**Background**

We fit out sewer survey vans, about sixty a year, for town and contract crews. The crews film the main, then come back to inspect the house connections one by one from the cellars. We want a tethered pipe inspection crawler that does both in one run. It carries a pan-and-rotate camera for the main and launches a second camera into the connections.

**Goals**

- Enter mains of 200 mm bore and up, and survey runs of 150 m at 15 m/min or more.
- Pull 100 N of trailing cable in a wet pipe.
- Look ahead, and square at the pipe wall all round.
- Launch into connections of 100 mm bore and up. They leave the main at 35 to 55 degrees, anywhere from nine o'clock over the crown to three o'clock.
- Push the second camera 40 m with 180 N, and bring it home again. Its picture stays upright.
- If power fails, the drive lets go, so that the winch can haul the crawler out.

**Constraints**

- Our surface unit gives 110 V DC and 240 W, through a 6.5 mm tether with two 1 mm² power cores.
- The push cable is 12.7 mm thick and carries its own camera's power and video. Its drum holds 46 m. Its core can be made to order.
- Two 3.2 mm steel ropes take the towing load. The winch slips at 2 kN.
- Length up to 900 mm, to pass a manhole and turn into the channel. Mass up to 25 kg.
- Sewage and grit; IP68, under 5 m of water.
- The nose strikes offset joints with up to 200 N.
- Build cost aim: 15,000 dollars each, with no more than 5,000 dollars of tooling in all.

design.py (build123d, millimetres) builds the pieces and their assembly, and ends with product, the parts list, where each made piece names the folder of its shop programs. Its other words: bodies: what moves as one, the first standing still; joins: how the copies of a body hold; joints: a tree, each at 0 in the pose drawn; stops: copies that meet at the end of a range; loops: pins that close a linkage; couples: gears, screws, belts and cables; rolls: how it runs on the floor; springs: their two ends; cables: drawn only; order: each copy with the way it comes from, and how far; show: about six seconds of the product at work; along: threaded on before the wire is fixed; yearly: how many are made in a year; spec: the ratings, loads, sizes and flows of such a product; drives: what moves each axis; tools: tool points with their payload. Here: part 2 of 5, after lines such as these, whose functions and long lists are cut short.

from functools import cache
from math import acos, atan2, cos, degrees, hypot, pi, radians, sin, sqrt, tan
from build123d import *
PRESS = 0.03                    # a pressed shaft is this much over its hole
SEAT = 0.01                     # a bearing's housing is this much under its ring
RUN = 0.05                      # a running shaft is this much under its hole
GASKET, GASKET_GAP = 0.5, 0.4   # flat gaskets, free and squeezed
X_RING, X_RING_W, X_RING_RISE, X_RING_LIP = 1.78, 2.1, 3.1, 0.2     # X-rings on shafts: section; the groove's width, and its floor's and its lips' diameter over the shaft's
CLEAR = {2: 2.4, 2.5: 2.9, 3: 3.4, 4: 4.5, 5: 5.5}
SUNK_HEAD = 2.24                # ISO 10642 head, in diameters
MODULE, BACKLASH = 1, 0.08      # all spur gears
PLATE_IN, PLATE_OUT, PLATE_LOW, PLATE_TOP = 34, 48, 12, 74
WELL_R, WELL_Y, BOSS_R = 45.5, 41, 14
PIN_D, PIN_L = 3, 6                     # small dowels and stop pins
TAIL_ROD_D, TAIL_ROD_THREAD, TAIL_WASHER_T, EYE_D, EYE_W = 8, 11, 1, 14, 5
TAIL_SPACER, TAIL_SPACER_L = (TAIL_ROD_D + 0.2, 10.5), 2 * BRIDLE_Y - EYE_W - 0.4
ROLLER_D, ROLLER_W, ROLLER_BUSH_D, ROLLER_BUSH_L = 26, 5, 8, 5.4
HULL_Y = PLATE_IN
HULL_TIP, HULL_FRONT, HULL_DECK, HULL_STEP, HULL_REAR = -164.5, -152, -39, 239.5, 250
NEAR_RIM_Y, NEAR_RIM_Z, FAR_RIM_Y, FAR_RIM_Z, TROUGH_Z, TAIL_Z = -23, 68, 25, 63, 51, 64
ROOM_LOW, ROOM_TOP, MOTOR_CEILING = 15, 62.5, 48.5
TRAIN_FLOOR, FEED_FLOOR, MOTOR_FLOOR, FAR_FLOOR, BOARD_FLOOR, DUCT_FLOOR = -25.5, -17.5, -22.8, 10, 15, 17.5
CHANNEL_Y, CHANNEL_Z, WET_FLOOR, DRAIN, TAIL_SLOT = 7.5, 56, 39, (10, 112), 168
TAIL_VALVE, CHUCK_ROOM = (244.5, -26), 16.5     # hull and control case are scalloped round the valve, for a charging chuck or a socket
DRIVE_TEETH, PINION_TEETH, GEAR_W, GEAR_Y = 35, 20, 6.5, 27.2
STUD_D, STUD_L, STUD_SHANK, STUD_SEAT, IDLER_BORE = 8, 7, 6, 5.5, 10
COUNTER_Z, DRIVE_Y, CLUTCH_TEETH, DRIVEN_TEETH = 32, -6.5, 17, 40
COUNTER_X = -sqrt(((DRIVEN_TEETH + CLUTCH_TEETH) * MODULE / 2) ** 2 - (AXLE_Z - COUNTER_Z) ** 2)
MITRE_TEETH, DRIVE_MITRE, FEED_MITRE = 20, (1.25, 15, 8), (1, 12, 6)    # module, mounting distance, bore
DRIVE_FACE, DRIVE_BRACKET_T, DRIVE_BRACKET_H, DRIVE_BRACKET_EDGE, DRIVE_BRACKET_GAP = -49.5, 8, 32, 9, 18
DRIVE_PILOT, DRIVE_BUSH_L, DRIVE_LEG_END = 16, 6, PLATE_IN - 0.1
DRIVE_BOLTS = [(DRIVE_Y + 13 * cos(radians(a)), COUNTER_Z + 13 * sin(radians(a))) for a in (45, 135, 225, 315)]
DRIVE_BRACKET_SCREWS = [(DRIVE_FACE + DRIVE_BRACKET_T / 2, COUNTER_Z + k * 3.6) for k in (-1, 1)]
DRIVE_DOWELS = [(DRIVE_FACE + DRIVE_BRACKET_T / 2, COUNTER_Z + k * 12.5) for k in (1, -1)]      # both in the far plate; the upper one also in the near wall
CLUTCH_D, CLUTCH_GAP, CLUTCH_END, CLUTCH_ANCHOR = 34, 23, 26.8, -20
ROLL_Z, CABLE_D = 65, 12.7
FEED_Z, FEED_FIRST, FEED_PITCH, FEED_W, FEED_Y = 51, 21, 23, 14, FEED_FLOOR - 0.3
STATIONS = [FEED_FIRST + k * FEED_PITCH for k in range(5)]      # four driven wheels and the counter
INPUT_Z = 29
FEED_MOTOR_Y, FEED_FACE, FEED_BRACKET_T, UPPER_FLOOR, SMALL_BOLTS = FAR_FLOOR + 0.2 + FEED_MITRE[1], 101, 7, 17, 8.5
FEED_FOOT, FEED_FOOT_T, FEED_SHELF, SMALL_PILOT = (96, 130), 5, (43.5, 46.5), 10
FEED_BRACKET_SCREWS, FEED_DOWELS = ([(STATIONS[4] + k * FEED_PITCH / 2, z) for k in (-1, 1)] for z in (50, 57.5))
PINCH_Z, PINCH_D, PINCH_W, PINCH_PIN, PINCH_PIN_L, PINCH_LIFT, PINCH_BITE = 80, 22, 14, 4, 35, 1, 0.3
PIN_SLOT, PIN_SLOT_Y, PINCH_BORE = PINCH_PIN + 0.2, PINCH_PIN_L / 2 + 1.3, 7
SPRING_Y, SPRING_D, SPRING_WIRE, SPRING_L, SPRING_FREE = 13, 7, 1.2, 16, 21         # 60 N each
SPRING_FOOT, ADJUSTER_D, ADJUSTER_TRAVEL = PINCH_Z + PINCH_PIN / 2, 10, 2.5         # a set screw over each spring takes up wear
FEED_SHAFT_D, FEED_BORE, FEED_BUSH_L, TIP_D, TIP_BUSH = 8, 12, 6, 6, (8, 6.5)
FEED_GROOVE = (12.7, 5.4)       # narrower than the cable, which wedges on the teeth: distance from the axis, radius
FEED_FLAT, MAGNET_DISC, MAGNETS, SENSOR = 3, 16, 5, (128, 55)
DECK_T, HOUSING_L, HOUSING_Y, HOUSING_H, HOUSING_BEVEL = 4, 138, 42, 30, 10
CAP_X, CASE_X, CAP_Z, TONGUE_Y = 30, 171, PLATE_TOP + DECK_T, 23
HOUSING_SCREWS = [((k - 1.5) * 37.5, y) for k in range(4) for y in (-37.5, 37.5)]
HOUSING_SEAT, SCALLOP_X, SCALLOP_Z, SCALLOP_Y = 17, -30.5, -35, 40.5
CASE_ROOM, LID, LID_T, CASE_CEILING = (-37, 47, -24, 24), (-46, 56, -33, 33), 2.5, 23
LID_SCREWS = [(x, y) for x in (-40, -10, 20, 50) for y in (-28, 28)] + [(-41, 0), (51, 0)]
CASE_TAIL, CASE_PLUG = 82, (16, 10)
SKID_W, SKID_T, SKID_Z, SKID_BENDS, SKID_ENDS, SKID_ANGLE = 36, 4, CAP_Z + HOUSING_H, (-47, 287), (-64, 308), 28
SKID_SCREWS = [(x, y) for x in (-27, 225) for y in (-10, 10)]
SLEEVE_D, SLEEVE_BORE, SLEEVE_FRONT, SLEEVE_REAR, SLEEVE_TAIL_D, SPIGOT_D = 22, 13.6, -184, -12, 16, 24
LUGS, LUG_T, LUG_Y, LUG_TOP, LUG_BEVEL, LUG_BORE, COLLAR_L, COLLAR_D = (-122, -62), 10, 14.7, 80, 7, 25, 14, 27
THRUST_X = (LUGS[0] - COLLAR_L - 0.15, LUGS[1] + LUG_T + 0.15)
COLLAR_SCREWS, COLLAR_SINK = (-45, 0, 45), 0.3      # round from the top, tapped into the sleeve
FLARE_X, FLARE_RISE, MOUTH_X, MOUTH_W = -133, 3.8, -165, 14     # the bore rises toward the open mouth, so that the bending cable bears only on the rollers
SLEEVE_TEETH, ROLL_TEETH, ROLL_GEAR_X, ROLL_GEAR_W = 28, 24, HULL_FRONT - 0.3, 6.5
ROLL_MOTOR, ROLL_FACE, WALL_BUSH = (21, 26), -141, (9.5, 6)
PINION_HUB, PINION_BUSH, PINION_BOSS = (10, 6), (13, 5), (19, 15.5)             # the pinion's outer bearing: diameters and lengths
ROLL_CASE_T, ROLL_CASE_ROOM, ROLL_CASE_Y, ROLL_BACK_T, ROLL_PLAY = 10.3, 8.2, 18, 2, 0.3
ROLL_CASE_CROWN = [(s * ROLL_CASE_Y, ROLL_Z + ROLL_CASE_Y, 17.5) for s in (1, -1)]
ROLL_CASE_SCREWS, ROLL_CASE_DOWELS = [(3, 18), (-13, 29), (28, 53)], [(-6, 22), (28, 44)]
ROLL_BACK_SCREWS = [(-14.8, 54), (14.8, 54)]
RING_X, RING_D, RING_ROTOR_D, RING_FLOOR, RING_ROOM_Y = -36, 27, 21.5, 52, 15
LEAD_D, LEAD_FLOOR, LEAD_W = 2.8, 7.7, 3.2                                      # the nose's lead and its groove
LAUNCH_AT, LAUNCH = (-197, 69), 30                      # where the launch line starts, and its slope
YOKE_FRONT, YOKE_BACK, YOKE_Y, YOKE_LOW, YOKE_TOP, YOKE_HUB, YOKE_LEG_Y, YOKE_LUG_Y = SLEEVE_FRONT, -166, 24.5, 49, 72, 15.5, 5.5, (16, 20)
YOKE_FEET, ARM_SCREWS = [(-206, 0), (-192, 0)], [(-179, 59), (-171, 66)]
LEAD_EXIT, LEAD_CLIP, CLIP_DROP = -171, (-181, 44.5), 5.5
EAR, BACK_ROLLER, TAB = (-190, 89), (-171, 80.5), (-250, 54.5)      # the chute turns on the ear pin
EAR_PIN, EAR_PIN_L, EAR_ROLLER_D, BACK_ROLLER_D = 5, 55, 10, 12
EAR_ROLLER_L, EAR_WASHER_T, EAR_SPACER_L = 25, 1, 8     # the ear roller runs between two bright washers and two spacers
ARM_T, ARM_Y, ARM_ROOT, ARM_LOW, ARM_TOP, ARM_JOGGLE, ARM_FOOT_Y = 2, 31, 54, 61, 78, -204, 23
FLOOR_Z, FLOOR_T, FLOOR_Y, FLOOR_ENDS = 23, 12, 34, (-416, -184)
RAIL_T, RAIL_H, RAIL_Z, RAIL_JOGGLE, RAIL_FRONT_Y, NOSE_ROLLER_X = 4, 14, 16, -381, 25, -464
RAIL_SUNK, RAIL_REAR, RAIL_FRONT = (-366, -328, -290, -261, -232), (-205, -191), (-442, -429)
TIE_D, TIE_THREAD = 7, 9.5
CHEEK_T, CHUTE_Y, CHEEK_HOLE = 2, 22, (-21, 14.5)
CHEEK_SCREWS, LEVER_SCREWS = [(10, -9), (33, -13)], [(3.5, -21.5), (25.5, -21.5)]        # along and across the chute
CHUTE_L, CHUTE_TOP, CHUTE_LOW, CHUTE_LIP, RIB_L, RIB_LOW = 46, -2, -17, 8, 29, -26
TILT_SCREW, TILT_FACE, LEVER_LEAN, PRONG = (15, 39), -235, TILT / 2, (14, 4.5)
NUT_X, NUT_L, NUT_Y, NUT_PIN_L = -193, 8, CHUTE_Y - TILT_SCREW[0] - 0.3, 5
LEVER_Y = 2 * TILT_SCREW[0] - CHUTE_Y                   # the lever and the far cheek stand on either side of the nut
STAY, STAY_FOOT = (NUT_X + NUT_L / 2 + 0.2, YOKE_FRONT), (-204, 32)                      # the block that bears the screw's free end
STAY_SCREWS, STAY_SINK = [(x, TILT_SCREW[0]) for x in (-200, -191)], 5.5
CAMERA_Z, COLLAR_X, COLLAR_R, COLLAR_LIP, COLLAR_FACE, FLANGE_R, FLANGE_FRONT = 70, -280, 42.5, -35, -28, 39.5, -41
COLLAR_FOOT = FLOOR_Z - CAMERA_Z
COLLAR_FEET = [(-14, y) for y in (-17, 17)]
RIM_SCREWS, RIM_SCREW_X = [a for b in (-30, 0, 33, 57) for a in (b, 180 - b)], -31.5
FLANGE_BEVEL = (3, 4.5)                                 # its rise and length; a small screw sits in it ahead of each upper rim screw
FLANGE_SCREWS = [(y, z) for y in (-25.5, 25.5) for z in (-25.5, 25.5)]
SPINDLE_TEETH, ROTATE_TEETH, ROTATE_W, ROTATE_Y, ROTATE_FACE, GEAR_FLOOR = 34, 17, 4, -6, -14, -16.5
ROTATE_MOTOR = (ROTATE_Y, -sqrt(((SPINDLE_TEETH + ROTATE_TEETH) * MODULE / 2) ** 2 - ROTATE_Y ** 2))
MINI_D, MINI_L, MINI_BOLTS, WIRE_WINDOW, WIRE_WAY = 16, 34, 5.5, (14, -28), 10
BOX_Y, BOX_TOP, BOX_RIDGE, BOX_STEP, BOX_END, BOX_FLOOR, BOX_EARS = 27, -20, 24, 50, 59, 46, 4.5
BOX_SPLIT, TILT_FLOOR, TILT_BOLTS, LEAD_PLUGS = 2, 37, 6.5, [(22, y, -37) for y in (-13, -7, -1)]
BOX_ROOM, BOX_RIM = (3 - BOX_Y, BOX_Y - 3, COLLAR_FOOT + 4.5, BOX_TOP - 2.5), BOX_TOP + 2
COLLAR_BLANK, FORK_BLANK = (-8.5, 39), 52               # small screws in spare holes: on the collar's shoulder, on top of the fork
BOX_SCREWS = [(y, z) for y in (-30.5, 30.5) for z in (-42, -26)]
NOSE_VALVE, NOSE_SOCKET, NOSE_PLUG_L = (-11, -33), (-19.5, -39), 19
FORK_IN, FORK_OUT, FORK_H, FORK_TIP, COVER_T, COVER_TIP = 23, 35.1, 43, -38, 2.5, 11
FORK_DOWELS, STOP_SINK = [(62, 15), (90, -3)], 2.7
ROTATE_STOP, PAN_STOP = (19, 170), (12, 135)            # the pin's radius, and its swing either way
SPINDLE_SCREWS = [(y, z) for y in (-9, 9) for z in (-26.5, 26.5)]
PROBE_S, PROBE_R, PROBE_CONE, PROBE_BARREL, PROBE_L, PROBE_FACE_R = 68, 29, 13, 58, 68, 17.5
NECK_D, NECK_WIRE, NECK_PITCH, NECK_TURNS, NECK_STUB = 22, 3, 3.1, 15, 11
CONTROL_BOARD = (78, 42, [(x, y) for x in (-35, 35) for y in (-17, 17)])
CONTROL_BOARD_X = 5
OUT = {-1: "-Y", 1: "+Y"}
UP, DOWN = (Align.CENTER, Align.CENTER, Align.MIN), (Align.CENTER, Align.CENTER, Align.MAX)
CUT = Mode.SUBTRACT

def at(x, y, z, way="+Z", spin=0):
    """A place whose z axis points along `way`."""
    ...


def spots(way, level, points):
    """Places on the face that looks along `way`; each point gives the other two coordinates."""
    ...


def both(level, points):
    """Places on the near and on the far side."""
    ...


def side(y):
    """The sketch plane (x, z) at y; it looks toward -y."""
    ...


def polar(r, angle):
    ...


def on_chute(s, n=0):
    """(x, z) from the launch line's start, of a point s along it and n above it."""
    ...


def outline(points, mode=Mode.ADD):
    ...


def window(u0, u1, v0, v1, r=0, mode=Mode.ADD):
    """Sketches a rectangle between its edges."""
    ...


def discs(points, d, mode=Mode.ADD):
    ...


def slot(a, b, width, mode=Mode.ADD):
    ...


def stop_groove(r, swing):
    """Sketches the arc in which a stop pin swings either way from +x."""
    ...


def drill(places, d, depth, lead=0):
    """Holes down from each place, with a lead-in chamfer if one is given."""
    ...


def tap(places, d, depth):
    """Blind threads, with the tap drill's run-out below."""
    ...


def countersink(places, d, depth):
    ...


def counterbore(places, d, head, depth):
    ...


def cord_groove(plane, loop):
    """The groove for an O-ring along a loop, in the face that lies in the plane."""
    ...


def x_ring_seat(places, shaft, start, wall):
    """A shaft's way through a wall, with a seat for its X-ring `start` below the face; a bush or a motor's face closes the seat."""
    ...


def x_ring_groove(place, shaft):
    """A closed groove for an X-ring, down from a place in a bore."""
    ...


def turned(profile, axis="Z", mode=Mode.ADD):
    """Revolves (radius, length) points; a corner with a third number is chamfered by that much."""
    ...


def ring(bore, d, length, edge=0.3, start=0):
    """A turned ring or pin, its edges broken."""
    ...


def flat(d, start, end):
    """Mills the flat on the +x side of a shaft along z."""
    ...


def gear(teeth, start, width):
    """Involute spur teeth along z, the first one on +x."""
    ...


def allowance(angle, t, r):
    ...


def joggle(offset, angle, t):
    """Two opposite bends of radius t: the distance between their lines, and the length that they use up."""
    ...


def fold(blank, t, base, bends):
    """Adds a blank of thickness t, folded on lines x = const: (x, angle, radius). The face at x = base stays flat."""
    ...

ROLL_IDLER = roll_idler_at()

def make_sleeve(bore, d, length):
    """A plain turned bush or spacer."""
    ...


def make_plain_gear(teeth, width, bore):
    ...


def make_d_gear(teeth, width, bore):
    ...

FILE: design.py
def make_idler_stud():
    shank, journal = (STUD_SHANK + PRESS) / 2, (STUD_D - RUN) / 2
    with BuildPart() as stud:
        turned([(0, 0.5 - STUD_SEAT), (shank, 0.5 - STUD_SEAT, 0.4), (shank, 0), (journal, 0), (journal, STUD_L),
                (5.5, STUD_L), (5.5, STUD_L + 0.9, 0.2), (0, STUD_L + 0.9)])
    return stud.part


COUNTER_SHOULDER = DRIVE_Y + 0.6 * MITRE_TEETH * DRIVE_MITRE[0] / 2 + 1


def make_countershaft():
    """Carries the mitre gear and the clutch on a flat; the pinion runs free on its far journal."""
    r, journal, end = (8 - RUN) / 2, (6 - RUN) / 2, PLATE_IN + 5
    with BuildPart() as shaft:
        turned([(0, TRAIN_FLOOR + 1), (r, TRAIN_FLOOR + 1, 0.5), (r, FEED_FLOOR + 0.2), (5, FEED_FLOOR + 0.2), (5, COUNTER_SHOULDER),
                (r, COUNTER_SHOULDER), (r, CLUTCH_GAP - 0.3, 0.3), (journal, CLUTCH_GAP - 0.3), (journal, end, 0.5), (0, end)])
        flat(8, COUNTER_SHOULDER, CLUTCH_GAP)
    return shaft.part


def make_clutch_pinion():
    with BuildPart() as pinion:
        gear(CLUTCH_TEETH, GEAR_Y, GEAR_W)
        turned([(0, CLUTCH_GAP + 0.1), (6, CLUTCH_GAP + 0.1, 0.3), (6, GEAR_Y), (0, GEAR_Y)])
        flat(12, CLUTCH_GAP, GEAR_Y)
        drill([Pos(0, 0, GEAR_Y + GEAR_W)], 6, 12, 0.3)
    return pinion.part


def make_drive_bracket():
    """A bulkhead across the hull: screwed and dowelled to the near wall, its two legs, astride the clutch, dowelled in the far plate.
    The mitre's 430 N at peak leave under 300 N on a dowel."""
    face = DRIVE_FACE + DRIVE_BRACKET_T
    with BuildPart() as bracket:
        with BuildSketch(Plane.YZ.offset(DRIVE_FACE)):
            window(MOTOR_FLOOR, DRIVE_LEG_END, COUNTER_Z - DRIVE_BRACKET_H / 2, COUNTER_Z + DRIVE_BRACKET_H / 2, 1)
            window(DRIVE_BRACKET_EDGE, PLATE_OUT, COUNTER_Z - DRIVE_BRACKET_GAP / 2, COUNTER_Z + DRIVE_BRACKET_GAP / 2, 2.1, CUT)
        extrude(amount=DRIVE_BRACKET_T)
        drill([at(face, DRIVE_Y, COUNTER_Z, "+X")], DRIVE_PILOT, DRIVE_BRACKET_T, 0.3)
        counterbore(spots("+X", face, DRIVE_BOLTS), 3, 3.5, DRIVE_BRACKET_T)
        tap(spots("-Y", MOTOR_FLOOR, DRIVE_BRACKET_SCREWS), 3, 6.2)
        drill(spots("-Y", MOTOR_FLOOR, DRIVE_DOWELS[:1]), PIN_D + RUN, PIN_L / 2 + 0.5, 0.3)
        drill(spots("+Y", DRIVE_LEG_END, DRIVE_DOWELS), PIN_D - PRESS, PIN_L / 2 + 0.6)
        tap([at(COUNTER_X + CLUTCH_ANCHOR, DRIVE_BRACKET_EDGE, COUNTER_Z, "+Y")], 3, 5.3)
    return bracket.part


def make_drive_bush():
    """Bears the gearhead's shaft close behind the mitre gear."""
    return make_sleeve(DRIVE_MITRE[2] + RUN, DRIVE_PILOT + PRESS, DRIVE_BUSH_L)


# ======================================================================== Cable feed
def make_feed_wheel():
    """Its teeth run out into the groove and dent the cable's jacket by 0.4 mm."""
    with BuildPart() as wheel:
        gear(PINION_TEETH, -FEED_W / 2, FEED_W)
        Torus(*FEED_GROOVE, mode=CUT)
        drill([Pos(0, 0, FEED_W / 2)], 8, FEED_W, 0.3)
        drill([at(11, 0, 0, "+X")], 3, 11)
    return wheel.part


def feed_spindle():
    """What feed shaft and counter shaft share: sealed journal, flat for the wheel, and tip."""
    r, tip = (FEED_SHAFT_D - RUN) / 2, (TIP_D - RUN) / 2
    turned([(0, FEED_Y), (r, FEED_Y), (r, CHANNEL_Y - 0.3, 0.5), (tip, CHANNEL_Y - 0.3), (tip, CHANNEL_Y + 6, 0.5), (0, CHANNEL_Y + 6)])
    flat(8, -FEED_FLAT, FEED_FLAT)


def make_feed_bush():
    """Runs in grease, and shuts the X-ring in."""
    return make_sleeve(FEED_SHAFT_D, FEED_BORE + PRESS, FEED_BUSH_L)


def make_tip_bush():
    """Runs wet, and is what wears in place of the hull."""
    return make_sleeve(TIP_D + RUN, TIP_BUSH[0] + 2 * PRESS, TIP_BUSH[1])


def make_feed_shaft():
    with BuildPart() as shaft:
        gear(PINION_TEETH, FEED_Y - GEAR_W, GEAR_W)
        feed_spindle()
    return shaft.part


MAGNET_SEATS = [Rot(0, 0, 360 / MAGNETS * k) * at(MAGNET_DISC / 2, 0, FEED_Y - GEAR_W / 2, "+X") for k in range(MAGNETS)]


def make_counter_shaft():
    with BuildPart() as shaft:
        ring(0, MAGNET_DISC, GEAR_W, start=FEED_Y - GEAR_W)
        feed_spindle()
        drill(MAGNET_SEATS, 3.1, 2.4)
    return shaft.part


def make_input_shaft():
    r, seat, end = (8 - RUN) / 2, (6 - 0.02) / 2, FAR_FLOOR + 5.5
    with BuildPart() as shaft:
        gear(PINION_TEETH, FEED_Y - GEAR_W, GEAR_W)
        turned([(0, FEED_Y), (r, FEED_Y), (r, FAR_FLOOR + 0.2, 0.3), (seat, FAR_FLOOR + 0.2), (seat, end, 0.3), (0, end)])
        flat(6, FAR_FLOOR + 0.2, end)
    return shaft.part


def make_feed_bracket():
    """The motor's plate, with a needle bearing behind the mitre gear, hangs from a shelf that keeps the leads off the gears.
    Two dowels in the wide foot take the tooth forces, under 300 N each at peak."""
    face, (front, rear), (low, top), foot = FEED_FACE + FEED_BRACKET_T, FEED_FOOT, FEED_SHELF, UPPER_FLOOR + FEED_FOOT_T
    with BuildPart() as bracket:
        with BuildSketch(side(UPPER_FLOOR)):
            outline([(FEED_FACE, ROOM_LOW + 1.5), (face, ROOM_LOW + 1.5), (face, low, 3.1), (rear, low), (rear, top), (front, top), (front, low), (FEED_FACE, low, 3.1)])
        extrude(amount=UPPER_FLOOR + 0.5 - PLATE_IN)
        with BuildSketch(side(UPPER_FLOOR)):
            outline([(front, top), (rear, top), (rear, ROOM_TOP - 1, 2), (front, ROOM_TOP - 1, 2)])
        extrude(amount=-FEED_FOOT_T)
        with BuildSketch(side(UPPER_FLOOR)):
            window(FEED_FACE, face, ROOM_LOW + 1.5, INPUT_Z + 11)
        extrude(amount=3)
        drill([at(face, FEED_MOTOR_Y, INPUT_Z, "+X")], SMALL_PILOT - 2 * SEAT, FEED_BRACKET_T)
        counterbore(spots("+X", face, [(FEED_MOTOR_Y, INPUT_Z + k * SMALL_BOLTS) for k in (-1, 1)]), 2.5, 3, FEED_BRACKET_T)
        drill(spots("+Y", foot, FEED_BRACKET_SCREWS), CLEAR[3], FEED_FOOT_T)
        drill(spots("-Y", UPPER_FLOOR, FEED_DOWELS), PIN_D + RUN, FEED_FOOT_T, 0.3)
    return bracket.part


def make_pressure_roller():
    with BuildPart() as roller:
        ring(PINCH_BORE, PINCH_D, PINCH_W, start=-PINCH_W / 2)
        Torus(PINCH_Z - ROLL_Z + PINCH_BITE, CABLE_D / 2 + 0.05, mode=CUT)
    return roller.part


def make_pinch_bush():
    """Runs wet on the roller's hardened pin, at 2 MPa; the five rollers drag 13 N in all."""
    return make_sleeve(PINCH_PIN + RUN, PINCH_BORE + PRESS, PINCH_W)


def make_pressure_spring():
    with BuildPart() as spring:
        ring(SPRING_D - 2 * SPRING_WIRE, SPRING_D, SPRING_L, 0)
    return spring.part


def deck_blank():
    """Lies under the feed cap, set back at the middle tyres; the pressure rollers' pins slide down through its notches. x from the cap's middle."""
    half, y, tongue, tyre = HOUSING_L / 2, HOUSING_Y, STATIONS[4] + 6 - CAP_X, SCALLOP_X + 35
    with BuildSketch() as blank:
        edge = [(-half, SCALLOP_Y, 2), (tyre, SCALLOP_Y), (tyre + 3, y), (half, y, 2), (half, TONGUE_Y, 2), (tongue, TONGUE_Y, 2)]
        outline(edge + [(x, -y, *r) for x, y, *r in edge[::-1]])
        window(STATIONS[0] - 13 - CAP_X, 110, -CHANNEL_Y, CHANNEL_Y, 2, CUT)
        window(-80, SLEEVE_REAR + 2 - CAP_X, -18, 27, 2, CUT)
        for x in STATIONS:
            window(x - CAP_X - PIN_SLOT / 2, x - CAP_X + PIN_SLOT / 2, -PIN_SLOT_Y, PIN_SLOT_Y, 1, CUT)
        for x, y in HOUSING_SCREWS:
            slot((x, y), (x, 1.2 * y), CLEAR[3], CUT) if x < tyre else discs([(x, y)], CLEAR[3], CUT)
    return blank.sketch


def make_deck():
    with BuildPart() as deck:
        extrude(deck_blank(), DECK_T)
    return deck.part


def housing():
    """The outside that both upper housings share, from the middle of its underside."""
    half = HOUSING_L / 2
    with BuildPart() as shell:
        Box(HOUSING_L, 2 * HOUSING_Y, HOUSING_H, align=UP)
        chamfer(shell.edges().group_by(Axis.Z)[-1], HOUSING_BEVEL)
        for s in (-1, 1):
            with BuildSketch(side(s * SCALLOP_Y)):
                discs([(SCALLOP_X, SCALLOP_Z)], 2 * WELL_R)
            extrude(amount=-s * 3, mode=CUT)
        counterbore(spots("+Z", HOUSING_H, HOUSING_SCREWS), 3, HOUSING_H - HOUSING_SEAT, HOUSING_H)
    return shell.part


def roller_nest(x, base):
    """Room for one pressure roller and its pin, in a housing that stands at height `base`; its two springs drop in from above."""
    for top, w in ((PINCH_Z + PINCH_D / 2 + 2, (x - 13, x + 13, -CHANNEL_Y, CHANNEL_Y, 4)),
                   (SPRING_FOOT + PINCH_LIFT, (x - PIN_SLOT / 2, x + PIN_SLOT / 2, -PIN_SLOT_Y, PIN_SLOT_Y, 2.05))):
        with BuildSketch() as pocket:
            window(*w)
        extrude(pocket.sketch, top - base, mode=CUT)
    springs = spots("+Z", HOUSING_H, [(x, -SPRING_Y), (x, SPRING_Y)])
    drill(springs, SPRING_D + 0.5, HOUSING_H)
    tap(springs, ADJUSTER_D, base + HOUSING_H - SPRING_FOOT - SPRING_L + ADJUSTER_TRAVEL)


BEVEL_SPOTS, SPOT_FACE = [(STATIONS[3] - CAP_X, s * SPRING_Y) for s in (-1, 1)], (ADJUSTER_D + 1, 2.2)      # where two adjusters meet the bevel


def make_feed_cap():
    with BuildPart() as cap:
        add(housing())
        for x in STATIONS[:4]:
            roller_nest(x - CAP_X, CAP_Z)
        with BuildSketch():     # between the rollers
            window(STATIONS[0] - CAP_X, 80, -CHANNEL_Y, CHANNEL_Y)
        extrude(amount=PINCH_Z + PINCH_D / 2 + 2 - CAP_Z, mode=CUT)
        with BuildSketch():     # over the slip ring and the rear thrust collar
            window(-80, SLEEVE_REAR + 2 - CAP_X, -19, 28, 4)
        extrude(amount=6, mode=CUT)
        with BuildSketch():     # lightening
            for s in (-1, 1):
                window(-35, 60, s * 22, s * 32, 4.5)
        extrude(amount=18, mode=CUT)
        tap(spots("+Z", HOUSING_H, [(x - CAP_X, y) for x, y in SKID_SCREWS[:2]]), 4, 9.5)
        drill(spots("+Z", HOUSING_H, BEVEL_SPOTS), *SPOT_FACE)
    return cap.part


CONTROL_SCREWS = [(CONTROL_BOARD_X + x, y) for x, y in CONTROL_BOARD[2]]


def make_control_case():
    """Dry box for the controller; its front end holds the counter's pressure roller."""
    half = HOUSING_L / 2
    with BuildPart() as case:
        add(housing())
        with BuildSketch():
            outline([(half - 5, -20), (half, -20), (half, -12, 4.2), (CASE_TAIL, -12, 4), (CASE_TAIL, 28, 4), (half, 28, 4.2), (half, 36), (half - 5, 36)])
        extrude(amount=HOUSING_H - HOUSING_BEVEL - 0.5)
        with BuildSketch():     # over the deck's tongue
            window(-half - 10, STATIONS[4] + 7 - CASE_X, -TONGUE_Y - 2, TONGUE_Y + 2, 4)
        extrude(amount=DECK_T + 0.2, mode=CUT)
        roller_nest(STATIONS[4] - CASE_X, PLATE_TOP)
        drill([Pos(TAIL_VALVE[0] - CASE_X, TAIL_VALVE[1], HOUSING_H)], CHUCK_ROOM, HOUSING_H)
        with BuildSketch():
            window(*LID, 5)
        extrude(amount=LID_T + GASKET_GAP + 0.1, mode=CUT)
        with BuildSketch():
            window(*CASE_ROOM, 6)
        extrude(amount=CASE_CEILING, mode=CUT)
        tap(spots("-Z", LID_T + GASKET_GAP + 0.1, LID_SCREWS), 3, 6.5)
        tap(spots("-Z", CASE_CEILING, CONTROL_SCREWS), 3, 4.5)
        tap(spots("+Z", HOUSING_H, [(x - CASE_X, y) for x, y in SKID_SCREWS[2:]]), 4, 9.5)
        drill([at(CASE_TAIL, *CASE_PLUG, "+X")], 12, 10)
        drill([at(CASE_TAIL, *CASE_PLUG, "+X")], 10.5, CASE_TAIL - CASE_ROOM[1] + 4)
    return case.part


def lid_blank():
    with BuildSketch() as blank:
        window(LID[0] + 0.3, LID[1] - 0.3, LID[2] + 0.3, LID[3] - 0.3, 5)
        discs(LID_SCREWS, CLEAR[3], CUT)
    return blank.sketch


def make_case_lid():
    with BuildPart() as lid:
        extrude(lid_blank(), LID_T)
        countersink(spots("-Z", 0, LID_SCREWS), 3, LID_T)
    return lid.part


def make_lid_gasket():
    with BuildPart() as gasket:
        with BuildSketch():
            add(lid_blank())
            window(*CASE_ROOM, 6, CUT)
        extrude(amount=GASKET)
    return gasket.part


SKID_FOLDS = [(x, -SKID_ANGLE, SKID_T) for x in SKID_BENDS]


def skid_blank():
    front, rear, y = *SKID_ENDS, SKID_W / 2
    with BuildSketch() as blank:
        outline([(front, -y, 6), (rear, -y, 2), (rear, y, 2), (front, y, 6)])
        discs(SKID_SCREWS, CLEAR[4], CUT)
    return blank.sketch


def make_top_skid():
    with BuildPart() as skid:
        fold(skid_blank(), SKID_T, 0, SKID_FOLDS)
        countersink(spots("+Z", SKID_T, SKID_SCREWS), 4, SKID_T)
    return skid.part


def make_skid_spacer():
    return make_sleeve(CLEAR[4], 9, DECK_T)


def make_guide_roller():
    return make_sleeve(ROLLER_BUSH_D + 0.1, ROLLER_D, ROLLER_W)


def make_roller_bush():
    return make_sleeve(5.2, ROLLER_BUSH_D, ROLLER_BUSH_L)


def make_tail_rod():
    """Passes through both plates and takes the bridle's pull close beside them: it yields at about 5 kN. A roller's screw frees it."""
    with BuildPart() as rod:
        ring(0, TAIL_ROD_D, 2 * PLATE_OUT, start=-PLATE_OUT)
        tap([Pos(0, 0, PLATE_OUT), at(0, 0, -PLATE_OUT, "-Z")], 5, TAIL_ROD_THREAD)
    return rod.part


def make_tail_spacer():
    """Keeps the bridle's eyes out at the plates, and the push cable down in its slot."""
    return make_sleeve(*TAIL_SPACER, TAIL_SPACER_L)


# ======================================================================== Roll, nose frame and chute
YOKE_REAR = ROLL_GEAR_X - ROLL_GEAR_W - 0.4
FLARE = Pos(-FLARE_RISE, 0, SLEEVE_FRONT) * Rot(0, 180 + degrees(atan2(FLARE_RISE, FLARE_X - SLEEVE_FRONT)), 0)      # in the sleeve, whose -x is up


def collar_screw_spots(r, z):
    return [Rot(0, 0, a) * at(-r, 0, z, "-X") for a in COLLAR_SCREWS]


def make_roll_sleeve():
    """Hollow for the push cable, with its gear cut on it and a groove for the nose's lead; z is the tractor's x.
    Its spigot goes right through the yoke. A 200 N knock on the nose's rollers bends it with 100 MPa."""
    r, spigot, tail = (SLEEVE_D - RUN) / 2, (SPIGOT_D + PRESS) / 2, (SLEEVE_TAIL_D - RUN) / 2
    front, step, shoulder = ROLL_GEAR_X - ROLL_GEAR_W, RING_X - 0.5, SPIGOT_D / 2 + 0.6
    with BuildPart() as sleeve:
        gear(SLEEVE_TEETH, front, ROLL_GEAR_W)
        turned([(0, SLEEVE_FRONT), (spigot, SLEEVE_FRONT, 0.5), (spigot, YOKE_REAR), (shoulder, YOKE_REAR), (shoulder, front), (r, front),
                (r, step, 0.5), (tail, step), (tail, SLEEVE_REAR, 0.3), (0, SLEEVE_REAR)])
        drill([at(0, 0, SLEEVE_FRONT, "-Z")], SLEEVE_BORE, SLEEVE_REAR - SLEEVE_FRONT)
        drill([FLARE * Pos(0, 0, 1)], SLEEVE_BORE - 0.1, FLARE_X - SLEEVE_FRONT + 1)
        with BuildSketch(side(SLEEVE_D)):       # flush with the yoke under the back roller
            window(ROLL_Z - YOKE_TOP, -SLEEVE_D, SLEEVE_FRONT, MOUTH_X)
        extrude(amount=2 * SLEEVE_D, mode=CUT)
        with BuildSketch(Plane.YZ):             # and open for the rising cable
            window(-MOUTH_W / 2, MOUTH_W / 2, SLEEVE_FRONT - 10, MOUTH_X, 4.2)
        extrude(amount=-SLEEVE_D, mode=CUT)
        drill([Pos(0, 0, SLEEVE_REAR)], SLEEVE_BORE, 1, 0.4)
        with BuildSketch(Plane.YZ.offset(LEAD_FLOOR)):
            slot((0, LEAD_EXIT), (0, front - 2.5), LEAD_W)
            slot((0, ROLL_GEAR_X + LEAD_W / 2 + 0.1), (0, step + 2), LEAD_W)
        extrude(amount=5, mode=CUT)
        drill([at(LEAD_FLOOR + LEAD_W / 2, 0, SLEEVE_FRONT, "-Z")], LEAD_W, ROLL_GEAR_X + 2 - SLEEVE_FRONT)      # the lead's way under the gear
        drill([p for x in THRUST_X for p in collar_screw_spots(r, x + COLLAR_L / 2)], 3, 6)
    return sleeve.part


def make_lug_bush():
    """Its bore closes to size as it is pressed in."""
    return make_sleeve(SLEEVE_D + PRESS, LUG_BORE + 2 * PRESS, LUG_T)


def make_thrust_collar():
    """Three screws into the sleeve hold it against 4 kN."""
    with BuildPart() as collar:
        ring(SLEEVE_D, COLLAR_D, COLLAR_L, 0.8)
        drill(collar_screw_spots(COLLAR_D / 2, COLLAR_L / 2), CLEAR[3], 5, (SUNK_HEAD * 3 - CLEAR[3]) / 2 + COLLAR_SINK)
    return collar.part


def make_roll_case():
    """Shuts the roll gears in, packed with grease, and bears the pinion's hub; the yoke's hub turns in its opening."""
    low, far = PLATE_LOW + 0.5, HULL_Y - 0.4
    with BuildPart() as case:
        with BuildSketch(Plane.YZ.offset(HULL_FRONT)):
            outline([(-6, low, 3), (far, low, 6), (far, 58, 4), (ROLL_CASE_Y, 58, 5), *ROLL_CASE_CROWN, (-ROLL_CASE_Y, 25, 5)])
        extrude(amount=-ROLL_CASE_T)
        with BuildSketch(Plane.YZ.offset(HULL_FRONT)):
            discs([ROLL_MOTOR], PINION_BOSS[0])
        extrude(amount=-PINION_BOSS[1])
        with BuildSketch(Plane.YZ.offset(HULL_FRONT)):
            for centre, teeth in ((ROLL_IDLER, ROLL_TEETH), (ROLL_MOTOR, PINION_TEETH)):
                discs([centre], (teeth + 2) * MODULE + 1.3)
        extrude(amount=-ROLL_CASE_ROOM, mode=CUT)
        drill([at(HULL_FRONT, 0, ROLL_Z, "+X")], 2 * (YOKE_HUB + ROLL_PLAY), ROLL_CASE_T)
        drill([at(HULL_FRONT - ROLL_CASE_ROOM, *ROLL_MOTOR, "+X")], *PINION_BUSH, 0.3)
        drill(spots("+X", HULL_FRONT, ROLL_CASE_DOWELS), PIN_D + RUN, PIN_L / 2 + 0.5, 0.3)
        countersink(spots("-X", HULL_FRONT - ROLL_CASE_T, ROLL_CASE_SCREWS), 3, ROLL_CASE_T)
        tap(spots("+X", HULL_FRONT, ROLL_BACK_SCREWS), 2.5, 5.5)
    return case.part


def roll_back_blank():
    """Closes the case where it stands above the hull's trough."""
    with BuildSketch() as blank:
        outline([(-ROLL_CASE_Y, TROUGH_Z + 0.1, 1), (ROLL_CASE_Y, TROUGH_Z + 0.1, 1), *ROLL_CASE_CROWN])
        discs([(0, ROLL_Z)], SLEEVE_D + 0.4, CUT)
        discs(ROLL_BACK_SCREWS, CLEAR[2.5], CUT)
    return blank.sketch


def make_roll_back():
    with BuildPart() as back:
        extrude(roll_back_blank(), ROLL_BACK_T)
    return back.part


def make_yoke():
    """Joins the nose to the roll sleeve: a hub, seats for the arms, lugs for the back roller and a leg down to the sled."""
    x, z = BACK_ROLLER
    with BuildPart() as yoke:
        with BuildSketch(side(YOKE_Y)):
            window(YOKE_FRONT, YOKE_BACK, YOKE_LOW, YOKE_TOP)
        extrude(amount=2 * YOKE_Y)
        with BuildSketch(side(YOKE_LUG_Y[1])):
            outline([(YOKE_FRONT, YOKE_TOP), (YOKE_BACK, YOKE_TOP), (YOKE_BACK, z + 5.5, 5.5), (YOKE_FRONT, z + 5.5, 1)])
        extrude(amount=2 * YOKE_LUG_Y[1])
        with BuildSketch(side(YOKE_LEG_Y)):
            outline([(-170, YOKE_LOW + 3), (-170, YOKE_LOW), (-176, YOKE_LOW, 3.2), (-176, 42), (YOKE_FRONT, 34, 5), (YOKE_FRONT, FLOOR_Z), (-212, FLOOR_Z), (-212, 34, 2), (-196, 34, 5),
                     (YOKE_FRONT, 47, 5), (YOKE_FRONT, YOKE_LOW + 3)])
        extrude(amount=2 * YOKE_LEG_Y)
        with BuildSketch(Plane.YZ.offset(YOKE_BACK)):
            discs([(0, ROLL_Z)], 2 * YOKE_HUB)
        extrude(amount=YOKE_REAR - YOKE_BACK)
        with BuildSketch(Plane.XY.offset(YOKE_TOP)):
            window(YOKE_FRONT - 5, YOKE_BACK + 3.2, -YOKE_LUG_Y[0], YOKE_LUG_Y[0], 3.1)
        extrude(amount=20, mode=CUT)
        drill([at(YOKE_REAR, 0, ROLL_Z, "+X")], SPIGOT_D, 40, 0.5)
        drill([at(LEAD_EXIT, 0, YOKE_LOW - 4, "-Z")], 8, 12)   # for the nose's lead
        for s in (-1, 1):
            tap(spots(OUT[s], s * YOKE_Y, ARM_SCREWS), 4, 7.5)
            drill([at(x, s * YOKE_LUG_Y[1], z, OUT[s])], 4 if s > 0 else CLEAR[4], 5)
        tap(spots("-Y", -YOKE_LEG_Y, [LEAD_CLIP]), 3, 6.2)
        drill(spots("-Z", FLOOR_Z, YOKE_FEET[:1]), 4, 12)
        tap(spots("-Z", FLOOR_Z, YOKE_FEET[1:]), 4, 9.2)
    return yoke.part


ARM_STEP, ARM_SPARE = joggle(ARM_Y - YOKE_Y, 30, ARM_T)
ARM_BEND = COLLAR_X + 2 * ARM_T - ARM_SPARE - allowance(90, ARM_T, ARM_T) / 2
ARM_FOOT = ARM_BEND - allowance(90, ARM_T, ARM_T) / 2 - (ARM_Y - ARM_T - ARM_FOOT_Y)
ARM_FOOT_Z = (ARM_LOW + ARM_TOP) / 2


def arm_folds(s):
    return [(ARM_JOGGLE, -s * 30, ARM_T), (ARM_JOGGLE - ARM_STEP, s * 30, ARM_T), (ARM_BEND, s * 90, ARM_T)]


def arm_blank():
    """Flat arm with its ear and tab; x and y are the tractor's x and z at the yoke."""
    (ex, ez), tx, tz, low = EAR, TAB[0] - ARM_SPARE, TAB[1], YOKE_LOW + 2
    with BuildSketch() as blank:
        outline([(ARM_FOOT - 5, ARM_LOW, 2), (tx - 6, ARM_LOW, 1), (tx - 8.5, tz - 3.5, 1.5), (tx + 5, tz - 7, 1.5), (tx + 9, ARM_LOW, 1),
                 (-231, ARM_LOW, 10), (-220, low, 6), (-167, low, 2), (-167, YOKE_TOP, 2), (ex + 6, YOKE_TOP, 3), (ex + 6, ez + 6, 5.9),
                 (ex - 6, ez + 6, 5.9), (ex - 6, ARM_TOP, 6), (ARM_FOOT - 5, ARM_TOP, 2)])
        discs(ARM_SCREWS + [(tx, tz)], CLEAR[4], CUT)
        discs([(ARM_FOOT, ARM_FOOT_Z)], CLEAR[3], CUT)
        discs([EAR], EAR_PIN - PRESS, CUT)
    return blank.sketch


def make_nose_arm(s):
    with BuildPart() as arm:
        fold(arm_blank(), ARM_T, EAR[0], arm_folds(s))
    return arm.part


def make_near_arm():
    return make_nose_arm(-1)


def make_far_arm():
    return make_nose_arm(1)


def make_tie_rod(length):
    with BuildPart() as rod:
        ring(0, TIE_D, length)
        tap([Pos(0, 0, length), at(0, 0, 0, "-Z")], 4, TIE_THREAD)
    return rod.part


def make_arm_tie():
    return make_tie_rod(2 * ARM_Y)


def make_sled_tie():
    return make_tie_rod(2 * RAIL_FRONT_Y)


def make_ear_roller():
    return make_sleeve(EAR_PIN + 0.1, EAR_ROLLER_D, EAR_ROLLER_L)


def make_back_roller():
    return make_sleeve(6.2, BACK_ROLLER_D, 2 * YOKE_LUG_Y[0] - 0.6)


def make_back_roller_bush():
    """The screw clamps it between the lugs, and the roller turns on it."""
    return make_sleeve(4.2, 6, 2 * YOKE_LUG_Y[0])


def make_stay():
    """Stands on the sled and bears the tilt screw's free end; the nut comes home against it."""
    y, z = TILT_SCREW
    with BuildPart() as stay:
        with BuildSketch(side(y + 6)):
            outline([(STAY_FOOT[0], FLOOR_Z), (STAY[1], FLOOR_Z), (STAY[1], z + 5.5), (STAY[0], z + 5.5), (STAY[0], STAY_FOOT[1]), STAY_FOOT])
        extrude(amount=12)
        drill([at(STAY[1], y, z, "+X")], 6, STAY[1] - STAY[0], 0.3)
        tap(spots("-Z", FLOOR_Z, STAY_SCREWS), 3, 6.5)
    return stay.part


def make_stay_bush():
    return make_sleeve(4 + RUN, 6 + PRESS, STAY[1] - STAY[0])


RAIL_STEP, RAIL_SPARE = joggle(FLOOR_Y - RAIL_FRONT_Y, 25, RAIL_T)

RAIL_FOLDS = [(RAIL_JOGGLE, -25, RAIL_T), (RAIL_JOGGLE - RAIL_STEP, 25, RAIL_T)]


def rail_blank():
    tip = NOSE_ROLLER_X - RAIL_SPARE
    with BuildSketch() as blank:
        outline([(tip - 7, -RAIL_H / 2, 6), (FLOOR_ENDS[1], -RAIL_H / 2, 1), (FLOOR_ENDS[1], RAIL_H / 2, 1), (tip - 7, RAIL_H / 2, 6)])
        discs([(x, 0) for x in RAIL_SUNK] + [(x - RAIL_SPARE, 0) for x in RAIL_FRONT], CLEAR[4], CUT)
        discs([(x, 0) for x in RAIL_REAR] + [(tip, 0)], CLEAR[5], CUT)
    return blank.sketch


def make_sled_rail():
    with BuildPart() as rail:
        fold(rail_blank(), RAIL_T, RAIL_REAR[0], RAIL_FOLDS)
        countersink(spots("+Z", RAIL_T, [(x, 0) for x in RAIL_SUNK]), 4, RAIL_T)
    return rail.part


SLED_COLLAR_SCREWS = [(COLLAR_X + x, y) for x, y in COLLAR_FEET]


def make_sled_floor():
    (front, rear), low, narrow = FLOOR_ENDS, FLOOR_Z - FLOOR_T, RAIL_FRONT_Y - 0.5
    with BuildPart() as floor:
        with BuildSketch(Plane.XY.offset(low)):
            half = [(rear, FLOOR_Y), (RAIL_JOGGLE + 3, FLOOR_Y), (RAIL_JOGGLE - 18, narrow, 8), (front, narrow, 2)]
            outline(half + [(x, -y, *r) for x, y, *r in half[::-1]])
        extrude(amount=FLOOR_T)
        with BuildSketch(Plane.XY.offset(low)):     # lightening
            window(front + 10, -305, -18, 18, 8)
            window(-283, -216, -18, 18, 8)
        extrude(amount=FLOOR_T - 3, mode=CUT)
        for s in (-1, 1):
            tap(spots(OUT[s], s * FLOOR_Y, [(x, RAIL_Z) for x in RAIL_SUNK]), 4, 9.5)
            tap(spots(OUT[s], s * FLOOR_Y, [(x, RAIL_Z) for x in RAIL_REAR]), 5, 9.5)
        counterbore(spots("-Z", low, SLED_COLLAR_SCREWS + YOKE_FEET), 4, 4, FLOOR_T)
        counterbore(spots("-Z", low, STAY_SCREWS), 3, STAY_SINK, FLOOR_T)
    return floor.part


def make_nose_bar():
    with BuildPart() as bar:
        with BuildSketch(side(RAIL_FRONT_Y)):
            window(NOSE_ROLLER_X - 6, RAIL_FRONT[0] + 5, RAIL_Z - 6, RAIL_Z + 6, 2)
        extrude(amount=2 * RAIL_FRONT_Y)
        for s in (-1, 1):
            tap([at(NOSE_ROLLER_X, s * RAIL_FRONT_Y, RAIL_Z, OUT[s])], 5, 8.5)
            tap([at(RAIL_FRONT[0], s * RAIL_FRONT_Y, RAIL_Z, OUT[s])], 4, 9.5)
    return bar.part


def on_lever(u, w):
    """(x, z) from the launch line's start, of a point u down the levers' slot from the nut's pins and w behind it."""
    (ux, uz), (wx, wz) = polar(u, LEVER_LEAN - 90), polar(w, LEVER_LEAN)
    return NUT_X - LAUNCH_AT[0] + ux + wx, TILT_SCREW[1] - LAUNCH_AT[1] + uz + wz


def forked_lever(root):
    """Sketches a lever that runs from the corners `root`, rear to front, down to two prongs astride the nut's pin."""
    tip, half = PRONG
    outline(root + [on_lever(0, -2 * half), (*on_lever(tip, -half), 1), (*on_lever(tip, half), 1), on_lever(0, 2 * half)])
    slot(on_lever(-1, 0), on_lever(tip + 5, 0), 4.1, CUT)


CHEEK_EAR = (EAR[0] - LAUNCH_AT[0], EAR[1] - LAUNCH_AT[1])


def cheek_blank(lever):
    """Side of the chute, from the launch line's start; it hangs on the ear pin by a lug behind the arm's ear. The far one is also a tilt lever."""
    with BuildSketch() as blank:
        outline([(-51, 1, 2), (-41, 23, 14), (-24, 26, 18), (-4, 15, 12), (9, 2, 6), (5, -13, 5), (-22, -7, 10)])
        slot((2, 2), CHEEK_EAR, 11)
        if lever:
            forked_lever([on_lever(-27, PRONG[1]), on_lever(-27, -2 * PRONG[1])])
        discs([on_chute(*p) for p in CHEEK_SCREWS], CLEAR[3], CUT)
        discs([CHEEK_EAR], EAR_PIN + RUN, CUT)
        discs([CHEEK_HOLE], 4, CUT)
    return blank.sketch


def lever_blank():
    with BuildSketch() as blank:
        forked_lever([(*on_lever(-9, PRONG[1]), 3), on_chute(-2, CHUTE_LOW), (*on_chute(RIB_L + 1, CHUTE_LOW), 1), (*on_chute(RIB_L + 1, RIB_LOW), 2), (*on_chute(3, RIB_LOW), 4)])
        discs([on_chute(*p) for p in LEVER_SCREWS], CLEAR[3], CUT)
    return blank.sketch


def make_tilt_lever():
    """With the far cheek it straddles the nut, which is so loaded on the screw's axis."""
    with BuildPart() as lever:
        extrude(lever_blank(), CHEEK_T)
    return lever.part


def make_near_cheek():
    with BuildPart() as cheek:
        extrude(cheek_blank(False), CHEEK_T)
    return cheek.part


def make_far_cheek():
    with BuildPart() as cheek:
        extrude(cheek_blank(True), CHEEK_T)
    return cheek.part


TROUGH_R = NECK_D / 2 + 0.25


def make_chute():
    """Open trough for the neck spring and the push cable, with a round lip and a rib for the tilt lever; x runs along the launch line, y to the near side."""
    with BuildPart() as chute:
        with BuildSketch(side(CHUTE_Y)):
            window(0, CHUTE_L, CHUTE_LOW, CHUTE_TOP)
        extrude(amount=2 * CHUTE_Y)
        with BuildSketch(side(-LEVER_Y)):
            outline([(0, RIB_LOW), (RIB_L, RIB_LOW), (RIB_L, CHUTE_LOW, 5.2), (RIB_L + 8, CHUTE_LOW), (RIB_L + 8, CHUTE_LOW + 1), (0, CHUTE_LOW + 1)])
        extrude(amount=CHUTE_Y - LEVER_Y)
        with BuildSketch() as section:
            outline([(-1, 0), (CHUTE_L + 1, 0), (CHUTE_L + 1, 30), (CHUTE_L, 30), (CHUTE_L, TROUGH_R, CHUTE_LIP), (-1, TROUGH_R)])
        revolve(section.sketch, Axis.X, mode=CUT)
        tap(both(CHUTE_Y, CHEEK_SCREWS), 3, 7)
        drill(spots("+Y", -LEVER_Y, LEVER_SCREWS), 3, CHUTE_Y - LEVER_Y)
    return chute.part


def make_tilt_nut():
    """A pin on each side, level with the screw's axis; the two levers keep it from turning."""
    with BuildPart() as nut:
        with BuildSketch(Plane.YZ.offset(-NUT_L / 2)):
            RectangleRounded(2 * NUT_Y, 10, 1)
        extrude(amount=NUT_L)
        drill([at(NUT_L / 2, 0, 0, "+X")], 6, NUT_L)
        drill(both(NUT_Y, [(0, 0)]), 4 - PRESS, 3.2)
    return nut.part


# ======================================================================== Mainline camera
SADDLE = Pos(LAUNCH_AT[0] - COLLAR_X, 0, LAUNCH_AT[1] - CAMERA_Z) * Rot(0, LAUNCH - 90, 0)
SADDLE_LOW = (Rot(0, 90 - LAUNCH, 0) * SADDLE).position.X - PROBE_R - 0.5       # its bottom, square to the launch line
RIM_SPOTS = [Rot(-a, 0, 0) * at(RIM_SCREW_X, -COLLAR_R, 0, "-Y") for a in RIM_SCREWS]
COLLAR_BLANK_SPOT = Rot(-COLLAR_BLANK[1], 0, 0) * at(COLLAR_BLANK[0], -COLLAR_R, 0, "-Y")
BEVEL_BLANK = at(FLANGE_FRONT + FLANGE_BEVEL[1] / 2, 1 - FLANGE_R - FLANGE_BEVEL[0] / 2, 0, "-Y") * Rot(0, -degrees(atan2(*FLANGE_BEVEL)), 0)
FLANGE_BLANKS = [Rot(-a, 0, 0) * BEVEL_BLANK for a in RIM_SCREWS[2:]]
GEAR_ROOM = [((0, 0), 39.4), (ROTATE_MOTOR, 21)]


def saddle():
    """The scoop in which the lateral head lies."""
    with Locations(SADDLE):
        Cylinder(PROBE_R + 0.5, 200, align=UP, mode=CUT)


def gear_room(mode=Mode.ADD):
    for centre, d in GEAR_ROOM:
        discs([centre], d, mode)
    slot((0, 0), WIRE_WINDOW, WIRE_WAY, mode)


def mini_bolts(y, z):
    return [(y + k * MINI_BOLTS, z) for k in (-1, 1)]


def make_collar():
    """The camera's fixed body: it stands on the sled and holds the rotate drive."""
    with BuildPart() as collar:
        with BuildSketch(Plane.YZ) as shape:
            Circle(COLLAR_R)
            window(-FLOOR_Y, FLOOR_Y, COLLAR_FOOT, 0)
            fillet([v for v in shape.vertices() if abs(abs(v.X) - FLOOR_Y) < 0.01 and v.Y > COLLAR_FOOT + 1], 10)
        extrude(amount=COLLAR_LIP)
        drill([at(COLLAR_LIP, 0, 0, "-X")], 2 * FLANGE_R + 0.1, COLLAR_FACE - COLLAR_LIP)
        with BuildSketch(Plane.YZ.offset(GEAR_FLOOR)):
            gear_room()
        extrude(amount=-20, mode=CUT)
        with BuildSketch(Plane.YZ.offset(-4)):              # way for the wires
            discs([(0, 0)], 18)
            slot((0, 0), WIRE_WINDOW, WIRE_WAY)
        extrude(amount=-20, mode=CUT)
        drill(spots("+X", 0, [WIRE_WINDOW]), WIRE_WAY, 5)
        drill(spots("+X", 0, [ROTATE_MOTOR]), MINI_D + 1, -ROTATE_FACE)
        drill(spots("+X", 0, [ROTATE_MOTOR]), 6, 20)
        countersink(spots("-X", GEAR_FLOOR, mini_bolts(*ROTATE_MOTOR)), 2.5, 3)
        tap(spots("-X", COLLAR_FACE, FLANGE_SCREWS), 2.5, 7)
        tap(spots("+X", 0, BOX_SCREWS), 2.5, 6.5)
        tap(spots("+X", 0, [(s * ARM_FOOT_Y, ARM_FOOT_Z - CAMERA_Z) for s in (-1, 1)]), 3, 7)
        tap(spots("-Z", COLLAR_FOOT, COLLAR_FEET), 4, 9.2)
        drill(RIM_SPOTS, CLEAR[3], 3.5)
        tap([COLLAR_BLANK_SPOT], 3, 5)
        saddle()
    return collar.part


def make_collar_gasket():
    with BuildPart() as gasket:
        with BuildSketch():
            Circle(FLANGE_R - 0.2)
            gear_room(CUT)
            discs(FLANGE_SCREWS, CLEAR[2.5], CUT)
            with Locations((0, (LAUNCH_AT[0] - COLLAR_X - COLLAR_FACE) * tan(radians(LAUNCH)) - 3.5)):
                Circle(PROBE_R + 2.5, mode=CUT)
        extrude(amount=GASKET)
    return gasket.part


FLANGE_BACK, BEARING_X, SPINDLE_SEAL_X, SPINDLE_LIP = COLLAR_FACE - GASKET_GAP, -36, FLANGE_FRONT + 1.3, (20 + X_RING_LIP) / 2


def make_bearing_flange():
    """Closes the collar; holds the fork's two bearings and its seal, and has the groove for its stop pin."""
    rim = FLANGE_R - 1 + FLANGE_BEVEL[0]
    with BuildPart() as flange:
        turned([(SPINDLE_LIP, FLANGE_FRONT, 0.4), (FLANGE_R - 1, FLANGE_FRONT), (rim, FLANGE_FRONT + FLANGE_BEVEL[1]), (rim, COLLAR_LIP - 0.2),
                (FLANGE_R, COLLAR_LIP - 0.2), (FLANGE_R, FLANGE_BACK, 0.5), (19, FLANGE_BACK), (19, BEARING_X + 14, 0.5),
                (16 - SEAT / 2, BEARING_X + 14, 0.5), (16 - SEAT / 2, BEARING_X), (13, BEARING_X), (13, BEARING_X - 0.4), (SPINDLE_LIP, BEARING_X - 0.4)], "X")
        x_ring_groove(at(SPINDLE_SEAL_X, 0, 0, "-X"), 20)
        counterbore(spots("-X", FLANGE_FRONT, FLANGE_SCREWS), 2.5, 2.6, 14)
        tap([p * Pos(0, 0, FLANGE_R - COLLAR_R) for p in RIM_SPOTS], 3, 6)
        tap(FLANGE_BLANKS, 3, 5)
        with BuildSketch(Plane.YZ.offset(FLANGE_FRONT)):
            stop_groove(*ROTATE_STOP)
        extrude(amount=PIN_L - STOP_SINK, mode=CUT)
        # The fork turns each of its spindle's screws before this hole, so that it opens with the bearings in place
        drill(spots("-X", FLANGE_FRONT, [polar(hypot(*SPINDLE_SCREWS[0]), 17)]), 7, 14)
        saddle()
    return flange.part


def make_rotate_gear():
    return make_plain_gear(SPINDLE_TEETH, ROTATE_W, 20 - PRESS)


def make_rotate_pinion():
    return make_d_gear(ROTATE_TEETH, ROTATE_W, 3)


def ridged(y, low, top, half, r, corner=0):
    """A loop round the nose box's room, with a ridge `half` wide on either side of the rotate motor's tail."""
    (my, mz), round_off = ROTATE_MOTOR, (corner,) * bool(corner)
    return [(-y, low, *round_off), (y, low, *round_off), (y, top, corner or 2), (my + half, top, 4.5), (my + 0.42 * half, mz + half, r),
            (my - 0.42 * half, mz + half, r), (my - half, top, 4.5), (-y, top, corner or 2)]


BOX_LOOP = ridged(BOX_ROOM[1] + 2.4, BOX_ROOM[2] - 2.2, BOX_ROOM[3] + 2.2, 11.2, 8, 7)
TILT_MOTOR = (TILT_SCREW[0], TILT_SCREW[1] - CAMERA_Z)
TILT_MOTOR_SCREWS = [(TILT_MOTOR[0], TILT_MOTOR[1] + k * TILT_BOLTS) for k in (-1, 1)]


def make_nose_box():
    """The dark box behind the collar: dry room for the tilt motor, the rotate motor's tail and the plugs of the fork's three leads."""
    with BuildPart() as box:
        with BuildSketch(Plane.YZ):
            outline(ridged(FLOOR_Y, COLLAR_FOOT, BOX_RIM, 13.5, 9))
        extrude(amount=BOX_RIDGE)
        with BuildSketch(Plane.YZ.offset(BOX_EARS)):
            for s in (-1, 1):
                window(s * BOX_Y, s * 40, -50, 0)
        extrude(amount=30, mode=CUT)
        with BuildSketch(Plane.YZ.offset(BOX_EARS)):
            window(-BOX_Y, BOX_Y, COLLAR_FOOT, BOX_TOP)
        extrude(amount=BOX_STEP - BOX_EARS)
        with BuildSketch(Plane.YZ.offset(BOX_STEP)):
            window(1 - BOX_Y, BOX_SPLIT, COLLAR_FOOT, BOX_TOP, 2)
        extrude(amount=BOX_END - BOX_STEP)
        with BuildSketch(Plane.YZ):
            window(*BOX_ROOM, 5)
            discs([ROTATE_MOTOR], MINI_D + 2)
        extrude(amount=BOX_RIDGE - 2.5, mode=CUT)
        for far, floor in ((BOX_ROOM[1], TILT_FLOOR), (BOX_SPLIT, BOX_FLOOR)):
            with BuildSketch(Plane.YZ):
                window(BOX_ROOM[0], far, *BOX_ROOM[2:], 5)
            extrude(amount=floor, mode=CUT)
        drill(spots("-X", TILT_FLOOR, [TILT_MOTOR]), MINI_D + RUN, TILT_FACE - COLLAR_X - TILT_FLOOR, 0.3)
        x_ring_seat(spots("-X", TILT_FACE - COLLAR_X, [TILT_MOTOR]), 6, 0, 6)
        countersink(spots("+X", BOX_STEP, TILT_MOTOR_SCREWS), 2, 6)     # they hold the motor against the 250 N of homing
        cord_groove(Plane.YZ, BOX_LOOP)
        drill(spots("+X", BOX_END, [NOSE_VALVE]), 5, 14)
        drill(spots("+X", BOX_END, [NOSE_SOCKET]), 6, 14)
        drill(spots("+X", BOX_EARS, BOX_SCREWS), CLEAR[2.5], 5)
    return box.part


def make_rating_plate():
    with BuildPart() as plate:
        with BuildSketch():
            RectangleRounded(44, 13, 1.5)
        extrude(amount=0.5)
    return plate.part


BODY_Y = FORK_IN - GASKET_GAP


def flats(y):
    """Mills a body along x down to y on both sides."""
    with Locations(*[(0, s * (y + 20), 0) for s in (-1, 1)]):
        Box(300, 40, 100, mode=CUT)
